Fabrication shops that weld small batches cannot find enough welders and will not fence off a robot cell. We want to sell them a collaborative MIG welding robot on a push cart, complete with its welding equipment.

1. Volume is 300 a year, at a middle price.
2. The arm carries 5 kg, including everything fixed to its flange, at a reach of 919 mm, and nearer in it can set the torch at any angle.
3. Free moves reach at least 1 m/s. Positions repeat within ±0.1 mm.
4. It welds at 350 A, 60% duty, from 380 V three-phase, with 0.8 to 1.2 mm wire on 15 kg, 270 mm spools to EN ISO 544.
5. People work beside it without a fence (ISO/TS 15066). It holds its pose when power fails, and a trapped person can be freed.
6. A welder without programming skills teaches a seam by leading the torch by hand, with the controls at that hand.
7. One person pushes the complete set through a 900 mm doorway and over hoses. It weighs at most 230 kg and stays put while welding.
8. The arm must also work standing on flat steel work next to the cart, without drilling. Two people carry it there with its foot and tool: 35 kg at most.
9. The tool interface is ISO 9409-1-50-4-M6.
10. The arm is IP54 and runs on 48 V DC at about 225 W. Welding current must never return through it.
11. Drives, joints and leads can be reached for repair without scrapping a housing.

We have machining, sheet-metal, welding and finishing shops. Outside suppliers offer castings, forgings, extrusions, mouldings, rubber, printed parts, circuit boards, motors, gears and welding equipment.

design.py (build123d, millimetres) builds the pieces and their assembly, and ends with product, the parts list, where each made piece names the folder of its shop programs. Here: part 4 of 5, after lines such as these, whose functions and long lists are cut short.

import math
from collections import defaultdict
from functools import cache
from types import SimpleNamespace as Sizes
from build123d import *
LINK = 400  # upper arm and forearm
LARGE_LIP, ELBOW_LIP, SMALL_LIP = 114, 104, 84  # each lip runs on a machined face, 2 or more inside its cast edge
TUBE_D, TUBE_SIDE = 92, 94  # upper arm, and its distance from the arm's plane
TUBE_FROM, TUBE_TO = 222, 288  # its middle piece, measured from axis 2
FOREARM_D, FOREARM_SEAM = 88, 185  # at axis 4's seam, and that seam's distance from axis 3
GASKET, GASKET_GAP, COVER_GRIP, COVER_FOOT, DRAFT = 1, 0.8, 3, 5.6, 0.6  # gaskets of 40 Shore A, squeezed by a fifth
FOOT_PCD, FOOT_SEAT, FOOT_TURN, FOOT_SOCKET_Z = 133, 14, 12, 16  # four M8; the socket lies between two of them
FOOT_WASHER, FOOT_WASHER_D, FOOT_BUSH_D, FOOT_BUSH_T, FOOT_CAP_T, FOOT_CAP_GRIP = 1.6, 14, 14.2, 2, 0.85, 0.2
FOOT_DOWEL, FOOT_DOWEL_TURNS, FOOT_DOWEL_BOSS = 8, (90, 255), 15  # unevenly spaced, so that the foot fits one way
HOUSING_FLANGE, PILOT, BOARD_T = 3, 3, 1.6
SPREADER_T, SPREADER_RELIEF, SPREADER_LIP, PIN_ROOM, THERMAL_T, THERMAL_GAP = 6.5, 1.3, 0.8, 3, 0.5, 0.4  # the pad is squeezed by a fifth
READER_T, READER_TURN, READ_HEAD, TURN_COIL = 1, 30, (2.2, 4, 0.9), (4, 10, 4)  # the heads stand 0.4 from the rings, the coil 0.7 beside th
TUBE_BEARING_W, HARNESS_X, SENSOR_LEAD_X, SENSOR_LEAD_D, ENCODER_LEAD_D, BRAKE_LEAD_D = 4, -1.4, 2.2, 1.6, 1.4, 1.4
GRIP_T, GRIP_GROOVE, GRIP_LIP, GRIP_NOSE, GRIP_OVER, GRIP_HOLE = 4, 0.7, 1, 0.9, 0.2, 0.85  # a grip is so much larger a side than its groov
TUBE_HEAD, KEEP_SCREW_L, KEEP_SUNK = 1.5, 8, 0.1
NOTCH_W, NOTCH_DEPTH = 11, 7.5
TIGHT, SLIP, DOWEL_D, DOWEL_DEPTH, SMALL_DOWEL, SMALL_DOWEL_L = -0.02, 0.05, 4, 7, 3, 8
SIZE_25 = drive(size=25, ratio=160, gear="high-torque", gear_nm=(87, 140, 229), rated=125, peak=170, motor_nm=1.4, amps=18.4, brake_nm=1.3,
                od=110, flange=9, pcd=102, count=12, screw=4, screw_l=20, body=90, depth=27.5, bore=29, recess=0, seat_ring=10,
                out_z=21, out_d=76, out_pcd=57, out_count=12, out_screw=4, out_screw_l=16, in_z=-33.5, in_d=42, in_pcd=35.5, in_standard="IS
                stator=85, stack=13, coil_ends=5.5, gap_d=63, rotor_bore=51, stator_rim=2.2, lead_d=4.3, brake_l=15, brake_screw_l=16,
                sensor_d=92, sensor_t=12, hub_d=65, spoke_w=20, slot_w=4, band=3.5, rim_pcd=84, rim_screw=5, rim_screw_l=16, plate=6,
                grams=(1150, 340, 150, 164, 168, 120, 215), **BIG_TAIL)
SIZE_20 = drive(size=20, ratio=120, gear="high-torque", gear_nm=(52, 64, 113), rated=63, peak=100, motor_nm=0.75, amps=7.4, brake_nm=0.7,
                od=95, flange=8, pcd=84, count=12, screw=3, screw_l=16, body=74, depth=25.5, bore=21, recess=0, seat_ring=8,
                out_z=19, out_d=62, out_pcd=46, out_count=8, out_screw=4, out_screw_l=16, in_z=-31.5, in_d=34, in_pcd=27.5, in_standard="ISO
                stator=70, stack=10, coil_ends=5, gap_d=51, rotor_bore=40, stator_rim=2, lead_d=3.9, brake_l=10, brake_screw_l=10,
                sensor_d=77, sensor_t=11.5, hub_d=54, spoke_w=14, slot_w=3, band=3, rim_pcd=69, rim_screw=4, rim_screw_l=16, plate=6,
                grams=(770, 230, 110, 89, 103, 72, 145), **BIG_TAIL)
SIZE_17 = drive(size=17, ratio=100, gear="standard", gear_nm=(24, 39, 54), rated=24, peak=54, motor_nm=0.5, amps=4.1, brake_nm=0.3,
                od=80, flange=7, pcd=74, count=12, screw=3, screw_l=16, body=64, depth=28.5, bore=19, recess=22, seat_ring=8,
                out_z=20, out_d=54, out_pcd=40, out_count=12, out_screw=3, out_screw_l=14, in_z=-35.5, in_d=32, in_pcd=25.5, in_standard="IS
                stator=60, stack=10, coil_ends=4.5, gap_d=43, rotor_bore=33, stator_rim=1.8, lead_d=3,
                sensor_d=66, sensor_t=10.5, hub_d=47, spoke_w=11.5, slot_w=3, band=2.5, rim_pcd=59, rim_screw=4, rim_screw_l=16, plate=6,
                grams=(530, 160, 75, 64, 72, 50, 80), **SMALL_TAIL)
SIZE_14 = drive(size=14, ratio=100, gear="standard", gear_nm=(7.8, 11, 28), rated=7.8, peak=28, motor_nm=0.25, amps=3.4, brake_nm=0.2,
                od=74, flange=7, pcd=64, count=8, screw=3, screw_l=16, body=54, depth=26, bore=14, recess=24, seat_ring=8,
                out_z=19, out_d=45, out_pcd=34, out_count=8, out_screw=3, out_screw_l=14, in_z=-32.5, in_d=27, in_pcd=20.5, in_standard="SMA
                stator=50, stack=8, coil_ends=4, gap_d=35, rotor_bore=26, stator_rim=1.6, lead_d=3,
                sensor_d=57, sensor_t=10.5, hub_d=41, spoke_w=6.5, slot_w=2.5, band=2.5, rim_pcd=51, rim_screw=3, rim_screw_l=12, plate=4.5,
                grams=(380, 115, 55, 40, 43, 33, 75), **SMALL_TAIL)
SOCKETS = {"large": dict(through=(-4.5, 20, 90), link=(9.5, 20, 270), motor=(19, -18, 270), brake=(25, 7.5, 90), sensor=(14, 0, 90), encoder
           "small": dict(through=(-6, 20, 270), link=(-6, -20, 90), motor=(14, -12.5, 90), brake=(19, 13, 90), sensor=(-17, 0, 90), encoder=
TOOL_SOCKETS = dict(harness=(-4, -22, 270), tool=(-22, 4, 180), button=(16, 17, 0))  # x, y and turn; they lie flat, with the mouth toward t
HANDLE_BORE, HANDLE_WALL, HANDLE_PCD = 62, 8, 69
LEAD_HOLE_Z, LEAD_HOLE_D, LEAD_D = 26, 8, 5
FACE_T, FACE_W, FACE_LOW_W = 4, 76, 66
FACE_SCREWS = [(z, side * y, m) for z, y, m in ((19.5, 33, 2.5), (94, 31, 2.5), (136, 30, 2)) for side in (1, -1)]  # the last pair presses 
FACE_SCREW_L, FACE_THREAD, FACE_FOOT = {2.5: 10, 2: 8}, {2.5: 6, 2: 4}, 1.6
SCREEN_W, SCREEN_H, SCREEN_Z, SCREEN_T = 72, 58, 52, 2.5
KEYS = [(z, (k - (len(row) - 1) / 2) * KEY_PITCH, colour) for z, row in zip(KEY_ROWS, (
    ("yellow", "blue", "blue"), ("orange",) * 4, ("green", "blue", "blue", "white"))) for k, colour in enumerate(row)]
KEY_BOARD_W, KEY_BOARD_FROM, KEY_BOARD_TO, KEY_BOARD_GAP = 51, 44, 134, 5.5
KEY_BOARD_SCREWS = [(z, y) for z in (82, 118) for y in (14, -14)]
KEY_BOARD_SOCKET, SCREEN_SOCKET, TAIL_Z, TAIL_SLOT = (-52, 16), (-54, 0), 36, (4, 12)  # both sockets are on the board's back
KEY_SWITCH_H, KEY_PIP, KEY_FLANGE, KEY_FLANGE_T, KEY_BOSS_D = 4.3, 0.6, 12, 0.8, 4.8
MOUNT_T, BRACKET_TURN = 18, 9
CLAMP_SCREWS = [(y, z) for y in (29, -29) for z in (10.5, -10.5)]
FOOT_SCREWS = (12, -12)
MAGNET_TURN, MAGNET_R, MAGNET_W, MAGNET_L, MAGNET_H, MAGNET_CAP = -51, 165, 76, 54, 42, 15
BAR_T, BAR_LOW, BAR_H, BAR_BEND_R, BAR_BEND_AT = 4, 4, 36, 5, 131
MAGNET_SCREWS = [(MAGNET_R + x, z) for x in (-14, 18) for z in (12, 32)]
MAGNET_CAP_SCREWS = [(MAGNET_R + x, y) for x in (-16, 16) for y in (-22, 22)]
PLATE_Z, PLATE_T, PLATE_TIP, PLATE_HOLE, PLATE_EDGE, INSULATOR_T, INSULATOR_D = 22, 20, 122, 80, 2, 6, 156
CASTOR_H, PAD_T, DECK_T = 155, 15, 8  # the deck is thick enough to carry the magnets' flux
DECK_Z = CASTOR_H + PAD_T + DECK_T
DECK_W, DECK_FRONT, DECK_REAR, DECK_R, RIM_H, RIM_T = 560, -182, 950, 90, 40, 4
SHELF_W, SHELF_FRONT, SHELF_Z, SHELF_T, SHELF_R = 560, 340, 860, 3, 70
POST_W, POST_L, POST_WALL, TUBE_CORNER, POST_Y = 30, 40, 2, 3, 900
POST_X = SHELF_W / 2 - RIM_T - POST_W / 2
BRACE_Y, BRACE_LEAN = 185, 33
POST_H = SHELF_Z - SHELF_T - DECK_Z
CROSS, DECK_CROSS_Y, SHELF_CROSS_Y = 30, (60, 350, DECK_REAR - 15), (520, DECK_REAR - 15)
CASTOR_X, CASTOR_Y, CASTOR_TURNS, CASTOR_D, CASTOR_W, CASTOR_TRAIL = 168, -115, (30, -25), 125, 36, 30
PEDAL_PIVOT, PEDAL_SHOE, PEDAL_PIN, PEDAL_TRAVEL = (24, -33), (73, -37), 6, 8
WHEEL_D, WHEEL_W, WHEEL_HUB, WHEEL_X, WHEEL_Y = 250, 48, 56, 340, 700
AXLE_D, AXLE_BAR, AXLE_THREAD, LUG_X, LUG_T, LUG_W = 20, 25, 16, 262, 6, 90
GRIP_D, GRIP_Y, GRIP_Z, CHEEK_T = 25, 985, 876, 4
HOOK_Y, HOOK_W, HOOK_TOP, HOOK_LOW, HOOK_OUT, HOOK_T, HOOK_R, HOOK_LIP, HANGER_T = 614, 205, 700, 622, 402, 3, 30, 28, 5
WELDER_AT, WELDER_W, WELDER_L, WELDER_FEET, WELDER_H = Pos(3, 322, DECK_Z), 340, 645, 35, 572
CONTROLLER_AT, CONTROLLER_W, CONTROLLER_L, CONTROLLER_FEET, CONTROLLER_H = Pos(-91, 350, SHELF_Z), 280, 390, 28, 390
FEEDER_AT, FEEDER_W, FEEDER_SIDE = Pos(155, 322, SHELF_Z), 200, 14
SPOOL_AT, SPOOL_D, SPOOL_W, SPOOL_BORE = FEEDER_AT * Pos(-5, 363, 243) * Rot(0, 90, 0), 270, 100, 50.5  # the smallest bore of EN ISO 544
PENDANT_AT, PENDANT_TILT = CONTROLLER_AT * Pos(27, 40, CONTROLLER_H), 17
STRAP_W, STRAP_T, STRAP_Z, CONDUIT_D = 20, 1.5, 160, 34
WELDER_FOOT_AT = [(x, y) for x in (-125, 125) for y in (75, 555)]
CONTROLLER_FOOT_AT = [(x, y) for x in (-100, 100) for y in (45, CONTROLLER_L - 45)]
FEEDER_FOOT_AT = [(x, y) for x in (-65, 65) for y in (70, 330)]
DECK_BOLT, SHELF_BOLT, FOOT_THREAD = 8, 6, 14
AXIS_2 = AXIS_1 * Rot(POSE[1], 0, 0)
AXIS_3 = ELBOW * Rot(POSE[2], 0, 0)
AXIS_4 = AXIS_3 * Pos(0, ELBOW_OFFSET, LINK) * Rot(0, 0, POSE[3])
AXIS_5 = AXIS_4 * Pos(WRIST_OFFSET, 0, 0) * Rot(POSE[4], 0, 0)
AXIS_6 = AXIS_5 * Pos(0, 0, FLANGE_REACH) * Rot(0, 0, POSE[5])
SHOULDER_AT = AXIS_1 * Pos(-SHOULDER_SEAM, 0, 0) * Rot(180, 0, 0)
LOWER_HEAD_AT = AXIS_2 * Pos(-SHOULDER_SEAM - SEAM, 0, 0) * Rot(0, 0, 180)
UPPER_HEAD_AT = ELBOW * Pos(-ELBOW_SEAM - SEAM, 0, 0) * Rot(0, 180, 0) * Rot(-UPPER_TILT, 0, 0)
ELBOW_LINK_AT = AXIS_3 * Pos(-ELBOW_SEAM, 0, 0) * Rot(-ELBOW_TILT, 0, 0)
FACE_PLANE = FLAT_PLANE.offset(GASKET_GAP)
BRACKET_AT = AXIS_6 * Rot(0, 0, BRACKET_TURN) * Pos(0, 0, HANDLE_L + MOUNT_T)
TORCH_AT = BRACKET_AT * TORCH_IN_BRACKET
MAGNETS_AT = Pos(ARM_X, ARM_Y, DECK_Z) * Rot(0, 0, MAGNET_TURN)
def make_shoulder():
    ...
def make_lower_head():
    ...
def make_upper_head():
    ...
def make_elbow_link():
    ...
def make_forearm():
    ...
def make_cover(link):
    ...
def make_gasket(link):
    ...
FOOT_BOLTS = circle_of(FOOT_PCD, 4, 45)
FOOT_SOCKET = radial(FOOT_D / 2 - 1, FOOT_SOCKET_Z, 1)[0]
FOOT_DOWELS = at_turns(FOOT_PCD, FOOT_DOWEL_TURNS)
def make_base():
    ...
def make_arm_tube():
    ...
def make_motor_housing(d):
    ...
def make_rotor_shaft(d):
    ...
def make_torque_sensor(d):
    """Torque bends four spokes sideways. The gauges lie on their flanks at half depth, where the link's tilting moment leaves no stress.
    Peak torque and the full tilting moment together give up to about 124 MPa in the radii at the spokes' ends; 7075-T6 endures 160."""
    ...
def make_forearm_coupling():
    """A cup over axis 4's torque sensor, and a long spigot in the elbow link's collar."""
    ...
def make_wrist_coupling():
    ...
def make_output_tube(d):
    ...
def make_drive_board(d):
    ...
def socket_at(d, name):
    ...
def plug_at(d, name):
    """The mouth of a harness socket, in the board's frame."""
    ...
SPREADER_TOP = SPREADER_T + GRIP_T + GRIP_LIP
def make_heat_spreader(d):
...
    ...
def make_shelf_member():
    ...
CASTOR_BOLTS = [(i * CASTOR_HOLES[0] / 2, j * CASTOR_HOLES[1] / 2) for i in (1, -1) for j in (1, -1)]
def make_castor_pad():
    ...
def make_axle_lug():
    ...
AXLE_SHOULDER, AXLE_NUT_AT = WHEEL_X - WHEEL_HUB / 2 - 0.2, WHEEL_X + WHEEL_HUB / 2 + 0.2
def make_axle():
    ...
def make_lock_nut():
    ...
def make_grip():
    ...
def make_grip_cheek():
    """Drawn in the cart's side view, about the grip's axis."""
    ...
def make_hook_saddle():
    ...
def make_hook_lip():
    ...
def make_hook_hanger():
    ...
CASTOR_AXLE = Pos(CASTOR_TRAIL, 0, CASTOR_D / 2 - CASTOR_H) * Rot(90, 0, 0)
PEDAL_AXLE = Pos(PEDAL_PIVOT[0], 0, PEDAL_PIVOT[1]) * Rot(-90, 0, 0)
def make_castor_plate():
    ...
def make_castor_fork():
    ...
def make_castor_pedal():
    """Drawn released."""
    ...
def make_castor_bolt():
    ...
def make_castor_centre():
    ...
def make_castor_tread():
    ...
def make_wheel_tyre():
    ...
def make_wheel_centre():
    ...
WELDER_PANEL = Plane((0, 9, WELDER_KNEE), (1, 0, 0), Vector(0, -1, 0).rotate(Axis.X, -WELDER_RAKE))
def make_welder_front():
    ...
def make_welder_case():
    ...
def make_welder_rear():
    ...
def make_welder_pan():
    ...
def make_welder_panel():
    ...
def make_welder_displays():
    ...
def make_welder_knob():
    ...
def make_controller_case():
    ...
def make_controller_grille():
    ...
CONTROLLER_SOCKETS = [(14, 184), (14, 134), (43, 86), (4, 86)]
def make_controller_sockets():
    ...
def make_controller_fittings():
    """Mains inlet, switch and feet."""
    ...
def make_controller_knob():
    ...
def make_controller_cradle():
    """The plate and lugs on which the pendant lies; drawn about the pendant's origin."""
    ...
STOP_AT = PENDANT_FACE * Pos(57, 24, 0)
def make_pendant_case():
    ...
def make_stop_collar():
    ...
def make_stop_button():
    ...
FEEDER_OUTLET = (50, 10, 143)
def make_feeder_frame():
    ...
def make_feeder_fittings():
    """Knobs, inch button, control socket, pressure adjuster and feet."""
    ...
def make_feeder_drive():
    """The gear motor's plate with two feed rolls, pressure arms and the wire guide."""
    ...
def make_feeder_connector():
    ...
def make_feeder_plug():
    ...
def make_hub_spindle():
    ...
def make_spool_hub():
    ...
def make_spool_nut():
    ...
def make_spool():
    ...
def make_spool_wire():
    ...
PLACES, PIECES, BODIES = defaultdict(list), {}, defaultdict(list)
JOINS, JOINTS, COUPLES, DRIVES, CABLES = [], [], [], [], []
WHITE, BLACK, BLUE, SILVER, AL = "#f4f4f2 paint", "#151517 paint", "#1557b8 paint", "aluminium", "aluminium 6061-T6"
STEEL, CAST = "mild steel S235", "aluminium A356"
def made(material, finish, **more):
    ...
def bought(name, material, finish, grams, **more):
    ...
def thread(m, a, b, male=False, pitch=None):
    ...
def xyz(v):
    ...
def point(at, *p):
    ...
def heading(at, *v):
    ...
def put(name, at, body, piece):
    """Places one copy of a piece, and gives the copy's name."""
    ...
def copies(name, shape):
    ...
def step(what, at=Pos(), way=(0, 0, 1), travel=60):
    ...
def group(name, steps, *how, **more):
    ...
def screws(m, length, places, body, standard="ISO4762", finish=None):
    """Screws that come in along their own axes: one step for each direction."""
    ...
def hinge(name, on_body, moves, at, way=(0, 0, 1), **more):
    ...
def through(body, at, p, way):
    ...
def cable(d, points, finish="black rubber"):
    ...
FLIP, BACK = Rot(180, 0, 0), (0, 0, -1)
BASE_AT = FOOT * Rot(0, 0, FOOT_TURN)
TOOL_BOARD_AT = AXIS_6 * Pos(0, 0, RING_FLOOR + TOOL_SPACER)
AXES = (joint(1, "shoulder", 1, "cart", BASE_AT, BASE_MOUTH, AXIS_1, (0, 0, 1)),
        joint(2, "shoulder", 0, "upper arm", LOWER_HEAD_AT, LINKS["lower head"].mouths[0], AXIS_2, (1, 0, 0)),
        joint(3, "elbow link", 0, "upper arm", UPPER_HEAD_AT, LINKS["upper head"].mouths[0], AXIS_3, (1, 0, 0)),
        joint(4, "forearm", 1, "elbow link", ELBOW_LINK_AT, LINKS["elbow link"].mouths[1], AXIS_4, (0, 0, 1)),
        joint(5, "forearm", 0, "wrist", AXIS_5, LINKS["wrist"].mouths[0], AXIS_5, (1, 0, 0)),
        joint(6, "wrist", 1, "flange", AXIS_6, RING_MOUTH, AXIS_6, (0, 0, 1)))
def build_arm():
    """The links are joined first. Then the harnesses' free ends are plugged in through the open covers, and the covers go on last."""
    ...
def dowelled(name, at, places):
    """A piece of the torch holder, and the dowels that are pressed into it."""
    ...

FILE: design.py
def build_tool():
    face_at = AXIS_6 * FACE_PLANE.location
    board_at = face_at * Pos(0, 0, -KEY_BOARD_GAP - BOARD_T)
    pin = put("Dowel 6x12", AXIS_6 * Pos(*ISO_PIN_AT, -6), "flange", {"bought": "ISO2338 6x12"})
    handle = put("Handle", AXIS_6, "flange", made(AL, "#66686c paint"))
    face, board = put("Handle face", face_at, "flange", made("PA12", "#2c2d30 plastic")), put("Key board", board_at, "flange", made("FR4", "green"))
    screen = put("Screen", face_at * Pos(-SCREEN_Z, 0, FACE_T - SCREEN_T), "flange", bought("TFT display 3.2 inch with cover glass, SPI, 3.3 V", "glass", "#08080a plastic", 24))
    shades = dict(yellow="#f2c928", blue="#3ba2dc", orange="#ee8a1c", green="#6fbf55", white="#e6e4dc")
    keys = [put(f"{colour.capitalize()} key", face_at * Pos(-z, y), "flange", bought(f"key cap 10 x 10 with retaining flange, {colour}", "PA6", f"{shades[colour]} plastic", 0.5))
            for z, y, colour in KEYS]
    switches = [put("Key switch", board_at * Pos(-z, y, BOARD_T), "flange", bought(f"tact switch 6 x 6 x {KEY_SWITCH_H}, 12 V 50 mA", "PA6", "black plastic", 0.3)) for z, y, _ in KEYS]
    sheet = put("Handle gasket", face_at * Pos(0, 0, -GASKET), "flange", made("rubber EPDM", "black rubber"))
    ends = [AXIS_6 * Pos(0, 0, z) * Rot(90 + 90 * way, 0, 0) for z, way in FACE_ENDS]
    seals = [put("Handle end seal", at, "flange", made("foam", "#2c2d30 rubber")) for at in ends]  # closed-cell EPDM, self-adhesive
    bush = put("Cable bush", AXIS_6 * HANDLE_LEAD, "flange", bought("strain relief bush for an 8 mm hole, cable 5 mm, 13 mm wall", "rubber EPDM", "black rubber", 0.7))
    JOINS.extend([[pin, handle, "press"], [bush, handle, "snap"], *[[each, face, "glue"] for each in (screen, sheet, *seals)], *[[each, board, "solder"] for each in switches]])
    # The screen's tail comes round the board's end and is latched on its open back; the lead, with its loop drawn out of the handle, is plugged in beside it.
    keypad = [{"put": [face]}, step(screen, face_at, travel=20), step(keys, face_at, BACK, 15), step(sheet, face_at, BACK, 15), *[step(seal, at, travel=10) for seal, at in zip(seals, ends)],
              *group("key board", [{"put": [board]}, step(switches, face_at, travel=10)], face_at, BACK, 15),
              *screws(2.2, 6.5, [board_at * Pos(-z, y) * FLIP for z, y in KEY_BOARD_SCREWS], "flange", "TAPPING")]
    steps = [*group("handle", [{"put": [handle]}, step(pin, AXIS_6, BACK, 15)], AXIS_6, travel=15), *screws(6, 16, [AXIS_6 * Pos(x, y, HANDLE_WALL) for x, y in ISO_HOLES], "flange"),
             step(bush, AXIS_6 * HANDLE_LEAD, travel=20), *group("keypad", keypad, face_at, travel=35)]
    for size, length in FACE_SCREW_L.items():
        steps += screws(size, length, [face_at * Pos(-z, y, FACE_T) for z, y, m in FACE_SCREWS if m == size], "flange", "ISO10642")

    saddle_at = TORCH_AT * Rot(0, 0, 180)
    bracket = [*dowelled("Bracket mount", BRACKET_AT, MOUNT_DOWELS)[1], step(put("Bracket", BRACKET_AT, "flange", made(AL, SILVER)), BRACKET_AT, travel=10),
               *screws(5, 20, [BRACKET_AT * Pos(x, 0, 6 - MOUNT_T) * FLIP for x in BRACKET_SCREWS], "flange")]
    steps += [*group("bracket", bracket, AXIS_6, travel=15), *screws(4, 20, [BRACKET_AT * Pos(x, y, -4) for x, y in MOUNT_SCREWS], "flange")]
    saddle, pinned = dowelled("Clamp saddle", saddle_at, SADDLE_DOWELS)
    steps += [*group("saddle", pinned, TORCH_AT, (1, 0, 0), 15), *screws(5, 12, [TORCH_AT * Pos(-SADDLE_SEAT, 0, z) * Rot(0, 90, 0) for z in FOOT_SCREWS], "flange")]
    name = "MIG robot torch 350 A, air cooled, with swan neck"
    torch = [put("Torch body", TORCH_AT, "flange", bought(name, "brass in plastic", "black plastic", 300)), put("Torch neck", TORCH_AT, "flange", bought(name, "copper in plastic", "black plastic", 420)),
             put("Torch ferrule", TORCH_AT, "flange", bought(name, "brass", "#e9a713 plastic", 10)), put("Torch nozzle", TORCH_AT * NECK_TIP, "flange", bought(name, "copper", "#b58a68 paint", 70))]
    sleeve, cap = put("Insulating sleeve", TORCH_AT, "flange", made("phenolic laminate", "#b4552a plastic")), put("Clamp cap", TORCH_AT, "flange", made(AL, SILVER))
    plug = put("Tool plug", AXIS_6 * PORTS[0] * Pos(0, 0, 7), "flange", bought(
        "circular cable plug M8, 8 pins, angled, 30 V", "PA6", "black plastic", 9, threads=[thread(8, (0, 0, 0), (0, 0, -4), False, 1)]))
    JOINS.extend([[sleeve, torch[0], "clamp"], [cap, sleeve, "clamp"], [saddle, sleeve, "clamp"]])
    return [*steps, *group("torch", [{"put": torch}, step(sleeve, TORCH_AT, BACK, 100)], TORCH_AT, (1, 0, 0), 50), step(cap, TORCH_AT, (1, 0, 0), 40),
            *screws(5, 20, [TORCH_AT * Pos(CLAMP_SEAT, y, z) * Rot(0, 90, 0) for y, z in CLAMP_SCREWS], "flange"), step(plug, AXIS_6 * PORTS[0], travel=15)]


def build_magnetic_base():
    name = "switchable lifting magnet 300 kg with T-handle"
    threads = [thread(6, (x, side * MAGNET_W / 2, z), (x, side * (MAGNET_W / 2 - 10), z)) for x, z in MAGNET_SCREWS for side in (1, -1)]
    threads += [thread(4, (x, y, MAGNET_H), (x, y, MAGNET_H - 12)) for x, y in MAGNET_CAP_SCREWS]
    steps = [{"put": [put("Base plate", MAGNETS_AT, "cart", made(AL, "#8e8f91 paint"))]}]
    bars = [MAGNETS_AT * Rot(0, 0, 60 + 120 * k) for k in range(3)]
    steps += [step(put("Side bar", at, "cart", made("stainless steel 304", "stainless steel")), at, (1, 0, 0), 30) for at in bars]
    steps += screws(6, 12, [MAGNETS_AT * at * Pos(0, 0, BAR_T) for at in PLATE_SIDE_HOLES], "cart")
    for k in range(3):
        at, lever = MAGNETS_AT * Rot(0, 0, 120 * k), f"magnet handle {k + 1}"
        body = put("Magnet body", at, "cart", bought(name, "mild steel S235", "nickel", 1250, threads=threads))
        parts = [body, put("Magnet cap", at, "cart", bought(name, "aluminium", "#f5c21b paint", 160)),
                 put("Magnet handle", at * Pos(MAGNET_R, 0, MAGNET_H), lever, bought(name, "stainless steel 304", "#a9aaac paint", 130))]
        hinge(lever, "cart", lever, at * Pos(MAGNET_R, 0, MAGNET_H), range=[-180, 0], holds_by=[parts[2], body])
        JOINS.append([body, "Deck-1", "magnet"])
        steps += [step(parts, at, (1, 0, 0), 70), *screws(4, 20, [at * Pos(x, y, MAGNET_H + MAGNET_CAP - 4.5) for x, y in MAGNET_CAP_SCREWS], "cart"),
                  *screws(6, 12, [at * Pos(x, side * (MAGNET_W / 2 + BAR_T), z) * Rot(-90 * side, 0, 0) for x, z in MAGNET_SCREWS for side in (1, -1)], "cart")]
    pins = [put("Foot dowel", BASE_AT * Pos(x, y, -2 * INSULATOR_T), "cart", bought(f"glass epoxy dowel {FOOT_DOWEL} x {3 * INSULATOR_T}", "FR4", "green", 1.7)) for x, y in FOOT_DOWELS]
    JOINS.extend([pin, "Base plate-1", "press"] for pin in pins)
    return [*steps, step(pins, travel=15), step(put("Insulating plate", BASE_AT * Pos(0, 0, -INSULATOR_T), "cart", made("phenolic laminate", "#4a4642 plastic")), travel=20)]


def build_cart():
    steel, side, across = made(STEEL, BLACK), Plane.YZ.location, Rot(0, 90, 0)

    def weld(name, places, to, way=BACK, travel=60):
        names = [put(name, at, "cart", steel) for at in places]
        JOINS.extend([a, b, "weld"] for a in names for b in to)
        return step(names, way=way, travel=travel)

    under, below_shelf, both = DECK_Z - DECK_T, SHELF_Z - SHELF_T, (1, -1)
    brace_y = BRACE_Y + POST_H / 2 * math.tan(math.radians(BRACE_LEAN))
    frame = [{"put": [put("Deck", Pos(0, 0, under), "cart", steel)]},
             weld("Deck rim", [Pos(0, 0, DECK_Z - RIM_H)], ["Deck-1"]),
             weld("Deck member", [Pos(0, y, under - CROSS / 2) * across for y in DECK_CROSS_Y], ["Deck-1", "Deck rim-1"]),
             weld("Castor pad", [Pos(s * CASTOR_X, CASTOR_Y, CASTOR_H) for s in both], ["Deck-1"]),
             weld("Axle lug", [Pos(s * LUG_X - LUG_T / 2, WHEEL_Y, WHEEL_D / 2) * side for s in both], ["Deck-1"]),
             weld("Axle", [Pos(0, WHEEL_Y, WHEEL_D / 2) * across], ["Axle lug-1", "Axle lug-2"], (1, 0, 0), 700),
             weld("Post", [Pos(s * POST_X, POST_Y, DECK_Z + POST_H / 2) for s in both], ["Deck-1", "Shelf-1"], (0, 0, 1)),
             weld("Brace", [Pos(s * POST_X, brace_y, DECK_Z + POST_H / 2) * Rot(-BRACE_LEAN, 0, 0) for s in both], ["Deck-1", "Shelf-1"], (0, 0, 1))]
    shelf = [{"put": [put("Shelf", Pos(0, 0, below_shelf), "cart", steel)]}, weld("Shelf rim", [Pos(0, 0, SHELF_Z - RIM_H)], ["Shelf-1"]),
             weld("Shelf member", [Pos(0, y, below_shelf - CROSS / 2) * across for y in SHELF_CROSS_Y], ["Shelf-1", "Shelf rim-1"])]
    frame += [*group("shelf", shelf),
              weld("Grip cheek", [Pos(x, GRIP_Y, GRIP_Z) * side for x in (SHELF_W / 2, -SHELF_W / 2 - CHEEK_T)], ["Shelf rim-1"], (0, 1, 0), 120),
              weld("Grip", [Pos(0, GRIP_Y, GRIP_Z) * across], ["Grip cheek-1", "Grip cheek-2"], (0, 0, 1)),
              weld("Hook hanger", [Pos(SHELF_W / 2, HOOK_Y) * side], ["Shelf rim-1"], (1, 0, 0)),
              weld("Hook saddle", [Pos(SHELF_W / 2 + HANGER_T, HOOK_Y) * side], ["Hook hanger-1"], (1, 0, 0)),
              weld("Hook lip", [Pos(HOOK_OUT, HOOK_Y) * side], ["Hook saddle-1"], (1, 0, 0))]
    castor, wheel = "swivel castor with total-lock brake, top plate 100 x 85, 125 x 36 polyurethane, 200 kg", "solid rubber wheel 250 x 48 on a cast iron centre, bore 20, 250 kg"
    for s, turn, hand in zip(both, CASTOR_TURNS, ("right", "left")):
        at, fork, roller, rear = Pos(s * CASTOR_X, CASTOR_Y, CASTOR_H), f"{hand} castor fork", f"{hand} castor wheel", f"{hand} rear wheel"
        swung, hub, pedal = at * Rot(0, 0, turn), Pos(s * WHEEL_X, WHEEL_Y, WHEEL_D / 2) * Rot(0, 90 * s, 0), f"{hand} castor pedal"
        parts = [put("Castor plate", at, "cart", bought(castor, "mild steel S235", BLACK, 300)), put("Castor fork", swung, fork, bought(castor, "mild steel S235", BLACK, 400)),
                 put("Castor bolt", swung * CASTOR_AXLE, fork, bought(castor, "mild steel S235", "zinc steel", 50)),
                 put("Castor centre", swung * CASTOR_AXLE, roller, bought(castor, "PA6", "black plastic", 180)),
                 put("Castor tread", swung * CASTOR_AXLE, roller, bought(castor, "polyurethane", "#ee7f22 rubber", 180)),
                 put("Castor pedal", swung, pedal, bought(castor, "mild steel S235", BLACK, 80))]
        JOINS.extend([[parts[1], parts[2], "press"], [parts[4], parts[3], "glue"]])  # as sold, the bolt is drawn tight on the fork by its nut and the tread is cast on
        hinge(fork, "cart", fork, at)
        hinge(roller, fork, roller, swung * CASTOR_AXLE)
        hinge(pedal, fork, pedal, swung * PEDAL_AXLE, range=[0, PEDAL_TRAVEL], holds_by=[parts[5], parts[1]])
        hinge(rear, "cart", rear, hub)
        frame.append(step(parts, way=BACK))
        for x, y in CASTOR_BOLTS:  # each comes up beside the wheel
            beside = Vector(x, y).rotate(Axis.Z, -turn).Y
            aside = [xyz(Vector(heading(swung, 0, beside, 0)) * (33 - abs(beside)))] * (abs(beside) < 33)
            frame.append({"put": screws(8, 16, [at * Pos(x, y, -3) * FLIP], "cart")[0]["put"], "path": [[0, 0, -16.5], *aside, [0, 0, -120]]})
        frame += [step([put("Wheel centre", hub, rear, bought(wheel, "cast iron", "#9c1016 paint", 2400)), put("Wheel tyre", hub, rear, bought(wheel, "rubber", "#2a2a2b rubber", 1400))], hub, travel=100),
                  step(put("Wheel washer", hub * Pos(0, 0, AXLE_NUT_AT - WHEEL_X), "cart", bought("large washer M16, 16.5 x 44 x 5", "mild steel S235", "zinc steel", 50)), hub, travel=40),
                  step(put("Wheel nut", hub * Pos(0, 0, AXLE_NUT_AT - WHEEL_X + 5), "cart", {"bought": "ISO7040 M16", "finish": "zinc steel"}), hub, travel=40)]
    return frame

def build_equipment():
    def unit(name, *parts):
        return [put(piece, at, "cart", bought(name, material, finish, grams)) for piece, at, material, finish, grams in parts]

    panel, sheet, plastic = WELDER_AT * WELDER_PANEL.location, "steel DC01", "ABS"
    welder = unit("inverter MIG welder 13 kW, output 31.5 V 350 A at 60%, supply 380 V three-phase, with fan and overheat cut-out",
                  ("Welder case", WELDER_AT, sheet, BLUE, 40000), ("Welder front", WELDER_AT, plastic, "#18181a plastic", 2800), ("Welder rear", WELDER_AT, plastic, "#18181a plastic", 2800),
                  ("Welder pan", WELDER_AT, sheet, BLACK, 2500), ("Welder panel", panel, sheet, "#cfd0d4 paint", 350), ("Welder displays", panel, "acrylic", "#8e1420 plastic", 20), ("Welder knob", panel * Pos(112, 140), plastic, "#2a8fe0 plastic", 30))
    controller = unit("robot control cabinet, 230 V to 48 V 750 W, with mains fuse, 8 A breaker, two 1 A fuses, brake chopper, two-channel safety stop, brake release key and 48 V 1.2 Ah release battery",
                      ("Controller case", CONTROLLER_AT, sheet, "#a9aaad paint", 15500), ("Controller grille", CONTROLLER_AT, plastic, "#c6c7c9 plastic", 60),
                      ("Controller sockets", CONTROLLER_AT, "brass", "nickel", 160), ("Controller fittings", CONTROLLER_AT, plastic, "black plastic", 180),
                      ("Controller knob", CONTROLLER_AT, plastic, "#8e1016 plastic", 20), ("Controller cradle", PENDANT_AT, sheet, "stainless steel", 580))
    pendant = unit("teach pendant 10 inch, 24 V, with enabling switch and emergency stop 2 NC", ("Pendant case", PENDANT_AT, plastic, "#1b1b1d plastic", 1000),
                   ("Stop collar", PENDANT_AT * STOP_AT, plastic, "#f5c21b plastic", 8), ("Stop button", PENDANT_AT * STOP_AT, plastic, "#d8141e plastic", 8))
    name = "open wire feeder, 24 V 80 W, 0.8 to 1.2 mm, with gas valve"
    feeder = unit(name, ("Feeder frame", FEEDER_AT, sheet, BLUE, 6500), ("Feeder drive", FEEDER_AT, "aluminium", "#c4c4c2 paint", 3500),
                  ("Feeder fittings", FEEDER_AT, plastic, "black plastic", 400), ("Feeder connector", FEEDER_AT, "brass", "brass", 300), ("Feeder plug", FEEDER_AT, plastic, "black plastic", 100))
    name, post = "spool hub 50 x 100 with friction brake, for spools to 270", FEEDER_AT.inverse() * SPOOL_AT
    PIECES["Feeder frame"]["threads"] = [thread(16, point(post, 0, 0, -7), point(post, 0, 0, -25))]
    hub = [put("Hub spindle", SPOOL_AT, "cart", bought(name, STEEL, "zinc steel", 200, threads=[thread(16, (0, 0, -7), (0, 0, -23), True)])),
           put("Spool hub", SPOOL_AT, "spool", bought(name, "PA6", "black plastic", 160, threads=[thread(42, (0, 0, SPOOL_W - 4), (0, 0, SPOOL_W + 12), True, 3)]))]
    wire = "spool D270 of welding wire ER70S-6, 1.2 mm, 15 kg"
    spool = [put("Spool", SPOOL_AT, "spool", bought(wire, "PS", "#3b3e4a plastic", 600)), put("Spool wire", SPOOL_AT, "spool", bought(wire, "mild steel S235", "#8f4528 paint", 15000))]
    nut = put("Spool nut", SPOOL_AT * Pos(0, 0, SPOOL_W), "spool", bought("spool hub nut M42 x 3", "PA6", "black plastic", 40, threads=[thread(42, (0, 0, 0), (0, 0, 13), False, 3)]))
    hinge("spool", "cart", "spool", SPOOL_AT, holds_by=hub[::-1])  # the feed rolls pull it round by the wire, against the hub's brake
    JOINS.append(["Pendant case-1", "Controller cradle-1", "rests"])

    def screw_down(piece, at, feet, m, length, plate):
        PIECES[piece]["threads"] = [thread(m, (x, y, 0), (x, y, FOOT_THREAD)) for x, y in feet]
        steps = screws(m, length, [at * Pos(x, y, -plate) * FLIP for x, y in feet], "cart")
        return steps if plate == DECK_T else [{"put": steps[0]["put"], "path": [[0, 0, -2 * RIM_H], [0, -DECK_REAR, 0]]}]  # in from the front, under the shelf's rim

    return [step(controller), *screw_down("Controller fittings", CONTROLLER_AT, CONTROLLER_FOOT_AT, SHELF_BOLT, 12, SHELF_T),
            step(feeder), *screw_down("Feeder fittings", FEEDER_AT, FEEDER_FOOT_AT, SHELF_BOLT, 12, SHELF_T),
            step(welder, way=(0, -1, 0), travel=700), *screw_down("Welder pan", WELDER_AT, WELDER_FOOT_AT, DECK_BOLT, 20, DECK_T),
            step(pendant), step(hub, SPOOL_AT, travel=130), step(spool, SPOOL_AT, travel=130), step(nut, SPOOL_AT, travel=25)]


CONDUIT_ON_ARM, CONDUIT_ON_FOREARM = (-45, 55.5), (-66, -13)
STRAP_AT, FOREARM_STRAP_AT = AXIS_2 * Pos(-TUBE_SIDE - 2, 0, STRAP_Z), AXIS_4 * Pos(0, 0, FOREARM_SEAM - LINK + STRAP_W / 2 + 2)


def build_all():
    order = [*build_cart(), *build_equipment(), *group("magnetic base", build_magnetic_base()), *group("arm", build_arm(), travel=120)]
    for x, y in FOOT_BOLTS:  # each comes in from the side, above its pocket
        at, path = BASE_AT * Pos(x, y, FOOT_SEAT), [[0, 0, 100], [c * 130 for c in heading(BASE_AT, x, y, 0)]]
        bush = put("Insulating bush", at, "cart", bought("insulating shoulder bush M8 x 13, glass epoxy", "FR4", "black plastic", 1))
        washer = put("Foot washer", at * Pos(0, 0, FOOT_BUSH_T), "cart", bought("narrow washer M8, 8.4 x 14 x 1.6", STEEL, "zinc steel", 1.2))
        bolt = screws(8, 35, [at * Pos(0, 0, FOOT_BUSH_T + FOOT_WASHER)], "cart")[0]["put"]
        cap = put("Bolt cap", at, "cart", bought("insulating cap for an M8 socket head with washer", "silicone", "#f4f4f2 rubber", 1))
        JOINS.append([cap, bolt[0], "press"])
        order += [{"put": names, "path": path} for names in ([bush], [washer], bolt, [cap])]
    order += build_tool()
    for name, at, body, colour, link, beside in (("Arm strap", STRAP_AT, "upper arm", "black", "Lower head-1", CONDUIT_ON_ARM),
                                                 ("Forearm strap", FOREARM_STRAP_AT, "forearm", "#4db3e6", "Forearm-1", CONDUIT_ON_FOREARM)):
        guide = put("Conduit guide", at * Pos(beside), body, bought(f"split sliding ring for {CONDUIT_D} mm conduit", "PA6", "black plastic", 11))
        strap = put(name, at, body, bought(f"hook-and-loop {name.lower()} 20 x 500", "fabric", f"{colour} fabric", 12))
        JOINS.extend([[strap, link, "tie"], [strap, guide, "tie"]])  # pulled tight round limb and guide and closed on its own hooks
        order += [step(guide, at, (*beside, 0), 40), {"put": [strap], "in_place": "wound"}]
    return order


# ---------------------------------------------------------------- cables
# A harness is six stranded torsion wires, loose in a sleeve so that they twist: the motor pair (0.75 mm2 up to the elbow's board, 0.5 beyond it), and stop rail,
#   logic rail and bus pair (0.14 mm2). The last one, to the tool board, has no motor pair and no stop rail, but a ground of 0.14 mm2
# Harness and sensor lead are threaded through the tube and its two grips on the bench with their crimped contacts bare, and then get their housings.
#   Under each grip, adhesive-lined shrink tube bonds the wires to their sleeve; between the grips they have 6 mm to spare for the twist
COUPLER_D, COUPLER_L = 11, 24


def at_socket(j, name, way):
    return through(j.body, j.board * socket_at(j.d, name), (0, 0, BOARD_T + 5), way)


def out_of_plug(j, name):
    return through(j.body, j.board * plug_at(j.d, name), (0, 0, j.d.plug.out), (0, 0, 1))


def backward(points):
    return [[body, p, [-c for c in way]] for body, p, way in reversed(points)]


def through_tube(j, x):
    """From the output side of a drive through its tube, with a grip at each end."""
    ends = ((j.other, j.out * Pos(0, 0, j.d.hub_top + TUBE_HEAD)), (j.body, j.at * Pos(0, 0, j.d.spreader_z - SPREADER_TOP) * FLIP))
    first, last = ([through(body, at, (x, 0, -z), BACK) for z in (GRIP_LIP, GRIP_LIP + GRIP_T)] for body, at in ends)
    return first + backward(last)


def tube_to_plug(j):
    over = ([((-8.5, -5, 14), (-1, -0.6, 0.2)), ((-31.5, 5, 7), (-0.2, 1, 0.1))] if j.d.family == "large" else
            [((-0.5, -0.5, 15.5), (0, -0.2, 1)), ((-2.5, 8, 27), (-0.2, 1, 0.1))])
    return [*through_tube(j, HARNESS_X), *[through(j.body, j.board, *each) for each in over], *backward([out_of_plug(j, "through")])]


def lay_drive_leads(j):
    d, over = j.d, j.d.board_z - BOARD_T
    notch = d.board_d / 2 - NOTCH_DEPTH / 2 - 0.5
    for name, size, start, y, colour in (("motor", d.lead_d, (d.lead_r, 0, d.wall_top + 1.5), 2, "#d06a18 rubber"),
                                         ("brake", BRAKE_LEAD_D, (d.brake_d / 2 - 2, -3, d.brake_end), -3.5, "red rubber"),
                                         ("encoder", ENCODER_LEAD_D, (d.ring_d / 2 + 4.5, -1.2, d.spreader_z + READER_T + 1.5), -1.2, "grey rubber")):
        sx, sy, _ = SOCKETS[d.family][name]
        held = [through(j.body, j.at, (d.lead_r, 0, d.wall_end - 3), BACK), through(j.body, j.at, (d.lead_r, 0, d.brake_end), BACK)] if name == "motor" else []
        held += [through(j.body, j.at, (notch - 2.5, y, d.spreader_z + 1.5), (1, 0, -0.6))] * (name == "encoder")
        end = [through(j.body, j.board, ((notch + sx) / 2, (sy - y) / 2, BOARD_T + 11), (sx - notch, sy + y, 0)), at_socket(j, name, BACK)]
        if (name, d.family) == ("motor", "large"):  # this socket lies flat, with its mouth outward
            end = [through(j.body, j.board, (notch + 3.5, sy / 2, BOARD_T + 9), (0.1, -1, 0.1)), through(j.body, j.board, (sx + 7, sy, BOARD_T + 5), (-1, -0.1, -0.3))]
        cable(size, [through(j.body, j.at, start, (1, 0, 0) if name == "encoder" else BACK), *held,
                     *[through(j.body, j.at, (notch, y, z), BACK) for z in (d.board_z + SPREADER_T / 2, over - 1)], *end], colour)
    z, (sx, sy, _) = d.hub_top + BOARD_T, SOCKETS[d.family]["sensor"]
    side = 4 * (sx < 0)  # it passes beside the harness
    cable(SENSOR_LEAD_D, [through(j.other, j.out, (SENSOR_LEAD_X + 10.5, 0, z), (0, 0, 1)), through(j.other, j.out, (SENSOR_LEAD_X + 5, 0, z + 4), (-1, 0, 0)), *through_tube(j, SENSOR_LEAD_X),
                          through(j.body, j.board, ((SENSOR_LEAD_X + sx) / 2, -side - 1, BOARD_T + 10), (sx, 0, 0)), at_socket(j, "sensor", BACK)], "grey rubber")


def coupler(body, at, p, way):
    """The two ends of an in-line coupler."""
    ends = [through(body, at, tuple(Vector(p) + Vector(way) * k * COUPLER_L), way) for k in (0, 1)]
    cable(COUPLER_D, ends, "black plastic")
    return ends


def into_tool_socket(name):
    x, y, turn = TOOL_SOCKETS[name]
    return through("flange", TOOL_BOARD_AT * Pos(x, y, BOARD_T) * Rot(0, 0, turn), (0, -3, 2.2), (0, 1, 0))


def lay_tool_leads():
    """Each lies in a bow over the tool board, and comes out of the ring's open end with its plug."""
    for at, name, bow in zip(PORTS, ("tool", "button"), ((-6, 26, 4.5), (26, 0, 4))):
        cable(2, [through("flange", AXIS_6 * at, (0, 0, -8), BACK), through("flange", TOOL_BOARD_AT, bow, (-1, 0, 0)), into_tool_socket(name)], "grey rubber")
    face, back = AXIS_6 * FACE_PLANE.location, -KEY_BOARD_GAP - BOARD_T
    cable(0.3, [through("flange", face, *each) for each in (((-TAIL_Z, 0, FACE_T - SCREEN_T), BACK), ((-TAIL_Z, 0, back), BACK), ((-TAIL_Z - 4, 0, back - 8), (-1, 0, 0)),
                                                            ((SCREEN_SOCKET[0] + 4, 0, back - 1), (-1, 0, 0)))], "#c8862a plastic")
    plug, lead = AXIS_6 * PORTS[0] * Pos(0, 0, 7 + 16), AXIS_6 * HANDLE_LEAD
    loop = (((-8, 10, 42), (-0.4, -0.5, 1)), ((-14, -17, 100), (0, 0, 1)), ((-14, 0, 118), (0, 1, 0)), ((-14, 17, 100), BACK), ((-14, 17, 72), BACK))  # lets the face come off by 80
    cable(LEAD_D, [through("flange", plug, (-20, 0, 0), (-1, 0, 0)), through("flange", plug, (-70, 0, 26), (-1, 0, 0.2)), through("flange", plug, (-94, 0, 6), (0, 0, -1)),
                   through("flange", lead, (-22, 0, 20), (1, 0, -0.1)), through("flange", lead, (0, 0, 2), BACK), through("flange", lead, (0, 0, -16), BACK),
                   *[through("flange", AXIS_6, *each) for each in loop], through("flange", face, (*KEY_BOARD_SOCKET, back - 5), (0, 0, 1))])


def lay_arm_cables():
    a1, a2, a3, a4, a5, a6 = AXES
    for j in AXES:
        lay_drive_leads(j)
    into = {j.number: tube_to_plug(j) for j in AXES}
    leave = {j.number: out_of_plug(j, "link") for j in AXES}
    arrive = {n: backward([way])[0] for n, way in leave.items()}
    in_base, in_arm = coupler("cart", BASE_AT, (48, 0, FOOT_SOCKET_Z), (-1, 0, 0)), coupler("upper arm", LOWER_HEAD_AT, (60, 0, 36), (0, 0, 1))
    for run in ([through("cart", BASE_AT * FOOT_SOCKET, (0, 0, -8), BACK), in_base[0]], [in_base[1], through("cart", BASE_AT, (0, 0, 44), (0, 0, 1)), *into[1]],
                [leave[1], through("shoulder", SHOULDER_AT, (100.5, -13.5, 136.5), (0.4, 0.4, -1)), through("shoulder", SHOULDER_AT, (90.5, -12, 80.5), (0, 0.1, -1)), arrive[2]],
                [*backward(into[2]), in_arm[0]],
                [in_arm[1], through("upper arm", AXIS_2, (-TUBE_SIDE, 0, TUBE_FROM), (0, 0, 1)), through("upper arm", UPPER_HEAD_AT, (60, 0, 30), BACK), *into[3]]):
        cable(SIZE_25.harness_d, run)
    for run in ([leave[3], through("elbow link", ELBOW_LINK_AT, (80, -14, 70), (-0.3, 0.2, 1)), through("elbow link", ELBOW_LINK_AT, (54, 10, 140), (-0.15, 0.3, 1)), *into[4]],
                [leave[4], through("forearm", AXIS_4, (-13.5, -16.5, -66), (-0.9, 0.5, 1)), through("forearm", AXIS_4, (-33, -7, -50), (-0.5, 1, 0.5)),
                 through("forearm", AXIS_4, (-83.5, 9.5, -3.5), (0.2, 0.8, 1)), arrive[5]],
                [*backward(into[5]), through("wrist", AXIS_5, (-44, 4.5, -11.5), (1, -0.3, -0.9)), through("wrist", AXIS_5, (-34, -3, -33.5), (-0.1, 0, -1)),
                 through("wrist", AXIS_5, (-27, -7.5, -62), (0.6, -0.3, -1)), through("wrist", AXIS_5, (-6, -18.5, -74), (1, 0, 0.1)), arrive[6]],
                [*backward(into[6]), through("flange", TOOL_BOARD_AT, (-4.5, 2.5, 3), (-1, 0.5, 1)), through("flange", TOOL_BOARD_AT, (-13.5, 3, 6.5), (-1, -0.3, 0)),
                 through("flange", TOOL_BOARD_AT, (-22, -9.5, 6.5), (0.1, -1, 0.1)), into_tool_socket("harness")]):
        cable(SIZE_14.harness_d, run)
    lay_tool_leads()


def smooth(points, first=None, last=None):
    """Points on the cart, each heading from the one before it to the one after it."""
    ways = [Vector(b) - Vector(a) for a, b in zip([points[0], *points], [*points[1:], points[-1]])]
    ways[0], ways[-1] = Vector(first or ways[0]), Vector(last or ways[-1])
    return [through("cart", Pos(), tuple(p), way) for p, way in zip(points, ways)]


def hung(x, y, top, low, wide):
    """One turn of a lead over the hook, from the top round the front to the rear."""
    return [(x, y - wide * math.sin(a), (top + low) / 2 + (top - low) / 2 * math.cos(a)) for a in (math.radians(45 * k) for k in range(8))]


def lay_cart_cables():
    # The conduit slides in its two guides: the loop on the deck pays out the 300 mm more that the stretched wrist needs, and takes it back.
    # With the torch fitted, the controller keeps axes 4 to 6 within half a turn of their zero, so that the conduit does not wrap.
    x, y, z = point(FEEDER_AT, *FEEDER_OUTLET)
    cable(CONDUIT_D, [*smooth([(x, y - 70, z), (195, 170, 950), (144, 165, 835), (108, 165, 650), (89, 165, 480), (60, 215, 320), (-50, 225, 222), (-190, 120, 218),
                               (-250, 15, 295), (-275, 10, 385), (-250, 15, 470), (-175, 70, 590)], (0, -1, -0.15), (0.5, 0.35, 1)),
                      through("upper arm", STRAP_AT, (*CONDUIT_ON_ARM, 0), (0, 0, 1)), through("upper arm", AXIS_2, (-125, 62, 360), (0.15, -0.15, 1)),
                      through("elbow link", AXIS_3, (-84, 84, 15), (0.2, 0.1, 1)), through("forearm", FOREARM_STRAP_AT, (*CONDUIT_ON_FOREARM, 0), (0, 0, 1)),
                      through("forearm", AXIS_4, (-66, -58, -70), (0, -0.7, 1)),
                      through("forearm", AXIS_4, (-37, -135, 12), (0.7, -1, 0.5)), through("flange", TORCH_AT, (-32, 84, -226), (0.4, -0.8, 0.7)),
                      through("flange", TORCH_AT, (0, 0, TORCH_CUFF), (0, 0, 1))], "#19191a rubber")
    coil = [*hung(332, 652, 830, 335, 305)[1:], *hung(378, 600, 800, 380, 250), *hung(332, 685, 776, 400, 230), *hung(378, 635, 745, 445, 186)[:7]]
    cable(40, smooth([point(FEEDER_AT, 30, 215, 75), (225, 625, 942), (300, 720, 905), (326, 640, 845), *coil, (335, 900, 690), (290, 1020, 640), (160, 1060, 520), (70, 967, 440)],
                     (0.3, 1, 0), (0, -1, -0.3)), "#262627 rubber")
    loop = [(350, 835, 500), (350, 826, 740), (350, 738, 842), (372, 570, 858), (372, 410, 795), (372, 305, 660), (372, 268, 520), (372, 318, 370), (372, 485, 265), (372, 650, 312),
            (360, 780, 490), (355, 740, 760), (355, 520, 790), (345, 370, 600), (305, 382, 420), (305, 385, 300), (305, 403, 222)]
    cable(13, smooth([(-60, 967, 300), (40, 1050, 300), (280, 1000, 340), *loop], (0, 1, 0), (0, 0.2, -1)), "#3a3a3b rubber")
    cable(22, smooth([loop[-1], (305, 408, 175)]), "zinc steel")  # the work lead's clamp
    cable(10, smooth([(0, 967, 300), (90, 1020, 330), (300, 980, 420), (300, 800, 720), (300, 500, 730), (300, 415, 480), (300, 420, 225)], (0, 1, 0), (0, 0, -1)))
    cable(16, smooth([(300, 420, 225), (300, 422, 190)]), "zinc steel")  # the gas hose's coupling
    sockets = [point(CONTROLLER_AT, x, -18, z) for x, z in CONTROLLER_SOCKETS]
    foot = BASE_AT * FOOT_SOCKET
    # The arm's lead is 5.4 m long, so that the magnetic base can be set on the work; four turns of it lie on the welder's lid.
    spare = [point(WELDER_AT, -150 * math.cos(a), 290 + 150 * math.sin(a), WELDER_H + 5 + 1.5 * a) for a in (math.radians(45 * k) for k in range(31))]
    cable(9, [*smooth([sockets[2], (-70, 270, 880), (-115, 272, 740), (-165, 290, 630), (-195, 370, 630), (-192, 450, 725), (-168, 530, 757), *spare,
                       (-120, 452, 792), (-200, 400, 765), (-205, 320, 680), (-175, 265, 560), (-130, 250, 420), (0, 170, 385), (125, 105, 340), (150, 60, 275)], (0, -1, -0.2), (0, -0.7, -1)),
              through("cart", foot, (0, 0, 12), BACK)])
    turns = [point(PENDANT_AT, 25 - 85 * math.cos(a), 200 + 70 * math.sin(a), 10 + 1.05 * a) for a in (math.radians(45 * k) for k in range(2, 22))]  # coiled under the pendant
    cable(7, smooth([sockets[3], (-150, 290, 900), (-262, 330, 1000), (-262, 480, 1230), (-170, 640, 1262), *turns, point(PENDANT_AT, 40, 126, 36)], (0, -1, 0)))
    rear, back = point(CONTROLLER_AT, 0, CONTROLLER_L, 0)[1], point(WELDER_AT, 0, WELDER_L, 0)[1]
    cable(8, smooth([(-120, rear, 930), (-120, 960, 925), (-120, 1022, 860), (-120, 1025, 720), (-110, back, 650)], (0, 1, 0), (0, -1, 0)))  # arc on, current and feed
    for d, lead in ((8, [(-190, rear, 930), (-190, 830, 885), (-150, 900, 872), (-60, 900, 872)]),
                    (16, [(-130, back, 600), (-150, 1040, 560), (-215, 1020, 400), (-215, 880, 230), (-215, 720, 205)])):  # stowed mains leads with their plugs
        cable(d, smooth(lead, (0, 1, 0)))
        cable(3 * d, smooth([lead[-1], Vector(lead[-1]) + (Vector(lead[-1]) - Vector(lead[-2])).normalized() * 3 * d]))
    cable(1.2, smooth([point(FEEDER_AT, FEEDER_OUTLET[0], *p) for p in ((332, 118), (200, 148), (92, 148))], last=(0, -1, 0)), "copper")  # the wire, through the feed rolls
    cable(6, smooth([point(FEEDER_AT, -42, -10, 72), (140, 280, 950), (190, 296, 975), (x, y + 15, z - 42)], (0, -1, 0), (0, 0.5, 1)))


def pose(*angles, **spool):
    return {f"axis {n}": angle for n, angle in enumerate(angles, 1)} | spool


if __name__ == "__main__":
    order = build_all()
    lay_arm_cables()
    lay_cart_cables()
    assembly = Compound(children=[
        *copies("Deck", make_deck()),  # Deck
        *copies("Deck rim", make_deck_rim()),  # Deck rim
        *copies("Deck member", make_deck_member()),  # Deck member
        *copies("Castor pad", make_castor_pad()),  # Castor pad
        *copies("Axle lug", make_axle_lug()),  # Axle lug
        *copies("Axle", make_axle()),  # Axle
        *copies("Post", make_post()),  # Post
        *copies("Brace", make_brace()),  # Brace
        *copies("Shelf", make_shelf()),  # Shelf
        *copies("Shelf rim", make_shelf_rim()),  # Shelf rim
        *copies("Shelf member", make_shelf_member()),  # Shelf member
        *copies("Grip cheek", make_grip_cheek()),  # Grip cheek
        *copies("Grip", make_grip()),  # Grip
        *copies("Hook hanger", make_hook_hanger()),  # Hook hanger
        *copies("Hook saddle", make_hook_saddle()),  # Hook saddle
        *copies("Hook lip", make_hook_lip()),  # Hook lip
        *copies("Castor plate", make_castor_plate()),  # Castor plate
        *copies("Castor fork", make_castor_fork()),  # Castor fork
        *copies("Castor bolt", make_castor_bolt()),  # Castor bolt
        *copies("Castor centre", make_castor_centre()),  # Castor centre
        *copies("Castor tread", make_castor_tread()),  # Castor tread
        *copies("Castor pedal", make_castor_pedal()),  # Castor pedal
        *copies("Screw M8x16", make_screw("ISO4762", 8, 16)),  # Screw M8x16
        *copies("Wheel centre", make_wheel_centre()),  # Wheel centre
        *copies("Wheel tyre", make_wheel_tyre()),  # Wheel tyre
        *copies("Wheel washer", make_washer(44, 16.5, 5)),  # Wheel washer
        *copies("Wheel nut", make_lock_nut()),  # Wheel nut
        *copies("Welder case", make_welder_case()),  # Welder case
        *copies("Welder front", make_welder_front()),  # Welder front
        *copies("Welder rear", make_welder_rear()),  # Welder rear
        *copies("Welder pan", make_welder_pan()),  # Welder pan
        *copies("Welder panel", make_welder_panel()),  # Welder panel
        *copies("Welder displays", make_welder_displays()),  # Welder displays
        *copies("Welder knob", make_welder_knob()),  # Welder knob
        *copies("Controller case", make_controller_case()),  # Controller case
        *copies("Controller grille", make_controller_grille()),  # Controller grille
        *copies("Controller sockets", make_controller_sockets()),  # Controller sockets
        *copies("Controller fittings", make_controller_fittings()),  # Controller fittings
        *copies("Controller knob", make_controller_knob()),  # Controller knob
        *copies("Controller cradle", make_controller_cradle()),  # Controller cradle
        *copies("Pendant case", make_pendant_case()),  # Pendant case
        *copies("Stop collar", make_stop_collar()),  # Stop collar
        *copies("Stop button", make_stop_button()),  # Stop button
        *copies("Feeder frame", make_feeder_frame()),  # Feeder frame
        *copies("Feeder drive", make_feeder_drive()),  # Feeder drive
        *copies("Feeder fittings", make_feeder_fittings()),  # Feeder fittings
        *copies("Feeder connector", make_feeder_connector()),  # Feeder connector
        *copies("Feeder plug", make_feeder_plug()),  # Feeder plug
        *copies("Hub spindle", make_hub_spindle()),  # Hub spindle
        *copies("Spool hub", make_spool_hub()),  # Spool hub
        *copies("Spool", make_spool()),  # Spool
        *copies("Spool wire", make_spool_wire()),  # Spool wire
        *copies("Spool nut", make_spool_nut()),  # Spool nut
        *copies("Screw M8x20", make_screw("ISO4762", 8, 20)),  # Screw M8x20
        *copies("Base plate", make_base_plate()),  # Base plate
        *copies("Side bar", make_side_bar()),  # Side bar
        *copies("Screw M6x12", make_screw("ISO4762", 6, 12)),  # Screw M6x12
        *copies("Magnet body", make_magnet_body()),  # Magnet body
        *copies("Magnet cap", make_magnet_cap()),  # Magnet cap
        *copies("Magnet handle", make_magnet_handle()),  # Magnet handle
        *copies("Screw M4x20", make_screw("ISO4762", 4, 20)),  # Screw M4x20
        *copies("Foot dowel", make_dowel(FOOT_DOWEL, 3 * INSULATOR_T)),  # Foot dowel
        *copies("Insulating plate", make_insulating_plate()),  # Insulating plate
        *copies("Shoulder", make_shoulder()),  # Shoulder
        *copies("Reducer housing 25", make_reducer_housing(SIZE_25)),  # Reducer housing 25
        *copies("Flexspline 25", make_reducer_output(SIZE_25)),  # Flexspline 25
        *copies("Wave generator 25", make_wave_generator(SIZE_25)),  # Wave generator 25
        *copies("Rotor shaft 25", make_rotor_shaft(SIZE_25)),  # Rotor shaft 25
        *copies("Motor rotor 25", make_rotor(SIZE_25)),  # Motor rotor 25
        *copies("Motor housing 25", make_motor_housing(SIZE_25)),  # Motor housing 25
        *copies("Motor stator 25", make_stator(SIZE_25)),  # Motor stator 25
        *copies("Motor windings 25", make_windings(SIZE_25)),  # Motor windings 25
        *copies("Bearing 6804 inner ring", make_bearing_ring(SIZE_25, outer=False)),  # Bearing 6804 inner ring
        *copies("Bearing 6804 outer ring", make_bearing_ring(SIZE_25, outer=True)),  # Bearing 6804 outer ring
        *copies("Brake body 25", make_brake_body(SIZE_25)),  # Brake body 25
        *copies("Brake disc 25", make_brake_disc(SIZE_25)),  # Brake disc 25
        *copies("Motor encoder ring large", make_motor_encoder_ring(SIZE_25)),  # Motor encoder ring large
        *copies("Output encoder ring large", make_output_encoder_ring(SIZE_25)),  # Output encoder ring large
        *copies("Bearing 6701 inner ring", make_tube_bearing_ring(SIZE_25, outer=False)),  # Bearing 6701 inner ring
        *copies("Bearing 6701 outer ring", make_tube_bearing_ring(SIZE_25, outer=True)),  # Bearing 6701 outer ring
        *copies("Dowel 4x35", make_dowel(4, 35)),  # Dowel 4x35
        *copies("Dowel 4x30", make_dowel(4, 30)),  # Dowel 4x30
        *copies("Countersunk screw M3x10", make_screw("ISO10642", 3, 10)),  # Countersunk screw M3x10
        *copies("Screw M3x8", make_screw("ISO4762", 3, 8)),  # Screw M3x8
        *copies("Torque sensor 25", make_torque_sensor(SIZE_25)),  # Torque sensor 25
        *copies("Gauge ring 25", make_gauge_ring(SIZE_25)),  # Gauge ring 25
        *copies("Output tube 25", make_output_tube(SIZE_25)),  # Output tube 25
        *copies("Standoff M3x25", make_standoff(SIZE_25)),  # Standoff M3x25
        *copies("Encoder reader large", make_encoder_reader(SIZE_25)),  # Encoder reader large
        *copies("Drive board large", make_drive_board(SIZE_25)),  # Drive board large
        *copies("Wave washer 32", make_wave_washer(SIZE_25.wave)),  # Wave washer 32
        *copies("Heat spreader large", make_heat_spreader(SIZE_25)),  # Heat spreader large
        *copies("Thermal pad large", make_thermal_pad(SIZE_25)),  # Thermal pad large
        *copies("Cable grip large", make_cable_grip(SIZE_25)),  # Cable grip large
        *copies("Harness socket large", make_harness_socket(SIZE_25.plug)),  # Harness socket large
        *copies("Harness plug large", make_harness_plug(SIZE_25.plug)),  # Harness plug large
        *copies("Lip ring 114", make_lip_ring(LARGE_LIP)),  # Lip ring 114
        *copies("Screw M3x16", make_screw("ISO4762", 3, 16)),  # Screw M3x16
        *copies("Screw M2x4", make_screw("ISO4762", 2, 4)),  # Screw M2x4
        *copies("Set screw M2x10", make_screw("ISO4026", 2, 10)),  # Set screw M2x10
        *copies("Set screw M2x3", make_screw("ISO4026", 2, 3)),  # Set screw M2x3
        *copies("Screw M3x12", make_screw("ISO4762", 3, 12)),  # Screw M3x12
        *copies("Dowel 4x12", make_dowel(4, 12)),  # Dowel 4x12
        *copies("Base", make_base()),  # Base
        *copies("Screw M5x16", make_screw("ISO4762", 5, 16)),  # Screw M5x16
        *copies("Foot socket", make_panel_part(16, 8, 19, 12)),  # Foot socket
        *copies("Screw M3x6", make_screw("ISO4762", 3, 6)),  # Screw M3x6
        *copies("Shoulder gasket", make_gasket("shoulder")),  # Shoulder gasket
        *copies("Shoulder cover", make_cover("shoulder")),  # Shoulder cover
        *copies("Screw M3x10", make_screw("ISO4762", 3, 10)),  # Screw M3x10
        *copies("Arm tube", make_arm_tube()),  # Arm tube
        *copies("Lower head", make_lower_head()),  # Lower head
        *copies("Upper head", make_upper_head()),  # Upper head
        *copies("Dowel 4x10", make_dowel(4, 10)),  # Dowel 4x10

        *copies("Countersunk screw M4x8", make_screw("ISO10642", 4, 8)),  # Countersunk screw M4x8
        *copies("Lower head gasket", make_gasket("lower head")),  # Lower head gasket
        *copies("Lower head cover", make_cover("lower head")),  # Lower head cover
        *copies("Elbow link", make_elbow_link()),  # Elbow link
        *copies("Reducer housing 20", make_reducer_housing(SIZE_20)),  # Reducer housing 20
        *copies("Flexspline 20", make_reducer_output(SIZE_20)),  # Flexspline 20
        *copies("Wave generator 20", make_wave_generator(SIZE_20)),  # Wave generator 20
        *copies("Rotor shaft 20", make_rotor_shaft(SIZE_20)),  # Rotor shaft 20
        *copies("Motor rotor 20", make_rotor(SIZE_20)),  # Motor rotor 20
        *copies("Motor housing 20", make_motor_housing(SIZE_20)),  # Motor housing 20
        *copies("Motor stator 20", make_stator(SIZE_20)),  # Motor stator 20
        *copies("Motor windings 20", make_windings(SIZE_20)),  # Motor windings 20
        *copies("Brake body 20", make_brake_body(SIZE_20)),  # Brake body 20
        *copies("Brake disc 20", make_brake_disc(SIZE_20)),  # Brake disc 20
        *copies("Torque sensor 20", make_torque_sensor(SIZE_20)),  # Torque sensor 20
        *copies("Gauge ring 20", make_gauge_ring(SIZE_20)),  # Gauge ring 20
        *copies("Output tube 20", make_output_tube(SIZE_20)),  # Output tube 20
        *copies("Standoff M3x20", make_standoff(SIZE_20)),  # Standoff M3x20
        *copies("Lip ring 104", make_lip_ring(ELBOW_LIP)),  # Lip ring 104
        *copies("Elbow link gasket", make_gasket("elbow link")),  # Elbow link gasket
        *copies("Elbow link cover", make_cover("elbow link")),  # Elbow link cover
        *copies("Screw M4x16", make_screw("ISO4762", 4, 16)),  # Screw M4x16
        *copies("Upper head gasket", make_gasket("upper head")),  # Upper head gasket
        *copies("Upper head cover", make_cover("upper head")),  # Upper head cover
        *copies("Forearm", make_forearm()),  # Forearm
        *copies("Reducer housing 17", make_reducer_housing(SIZE_17)),  # Reducer housing 17
        *copies("Flexspline 17", make_reducer_output(SIZE_17)),  # Flexspline 17
        *copies("Wave generator 17", make_wave_generator(SIZE_17)),  # Wave generator 17
        *copies("Rotor shaft 17", make_rotor_shaft(SIZE_17)),  # Rotor shaft 17
        *copies("Motor rotor 17", make_rotor(SIZE_17)),  # Motor rotor 17
        *copies("Motor housing 17", make_motor_housing(SIZE_17)),  # Motor housing 17
        *copies("Motor stator 17", make_stator(SIZE_17)),  # Motor stator 17
        *copies("Motor windings 17", make_windings(SIZE_17)),  # Motor windings 17
        *copies("Brake body 17", make_brake_body(SIZE_17)),  # Brake body 17
        *copies("Brake disc 17", make_brake_disc(SIZE_17)),  # Brake disc 17
        *copies("Torque sensor 17", make_torque_sensor(SIZE_17)),  # Torque sensor 17
        *copies("Gauge ring 17", make_gauge_ring(SIZE_17)),  # Gauge ring 17
        *copies("Output tube 17", make_output_tube(SIZE_17)),  # Output tube 17
        *copies("Forearm coupling", make_forearm_coupling()),  # Forearm coupling
        *copies("Wrist coupling", make_wrist_coupling()),  # Wrist coupling
        *copies("Dowel 3x8", make_dowel(SMALL_DOWEL, SMALL_DOWEL_L)),  # Dowel 3x8
        *copies("Countersunk screw M4x10", make_screw("ISO10642", 4, 10)),  # Countersunk screw M4x10
        *copies("Screw M4x12", make_screw("ISO4762", 4, 12)),  # Screw M4x12
        *copies("Reducer housing 14", make_reducer_housing(SIZE_14)),  # Reducer housing 14
        *copies("Flexspline 14", make_reducer_output(SIZE_14)),  # Flexspline 14
        *copies("Wave generator 14", make_wave_generator(SIZE_14)),  # Wave generator 14
        *copies("Rotor shaft 14", make_rotor_shaft(SIZE_14)),  # Rotor shaft 14
        *copies("Motor rotor 14", make_rotor(SIZE_14)),  # Motor rotor 14
        *copies("Motor housing 14", make_motor_housing(SIZE_14)),  # Motor housing 14
        *copies("Motor stator 14", make_stator(SIZE_14)),  # Motor stator 14
        *copies("Motor windings 14", make_windings(SIZE_14)),  # Motor windings 14
        *copies("Bearing 6802 inner ring", make_bearing_ring(SIZE_14, outer=False)),  # Bearing 6802 inner ring
        *copies("Bearing 6802 outer ring", make_bearing_ring(SIZE_14, outer=True)),  # Bearing 6802 outer ring
        *copies("Brake body 14", make_brake_body(SIZE_14)),  # Brake body 14
        *copies("Brake disc 14", make_brake_disc(SIZE_14)),  # Brake disc 14
        *copies("Motor encoder ring small", make_motor_encoder_ring(SIZE_14)),  # Motor encoder ring small
        *copies("Output encoder ring small", make_output_encoder_ring(SIZE_14)),  # Output encoder ring small
        *copies("Bearing 6700 inner ring", make_tube_bearing_ring(SIZE_14, outer=False)),  # Bearing 6700 inner ring
        *copies("Bearing 6700 outer ring", make_tube_bearing_ring(SIZE_14, outer=True)),  # Bearing 6700 outer ring
        *copies("Dowel 3x30", make_dowel(3, 30)),  # Dowel 3x30
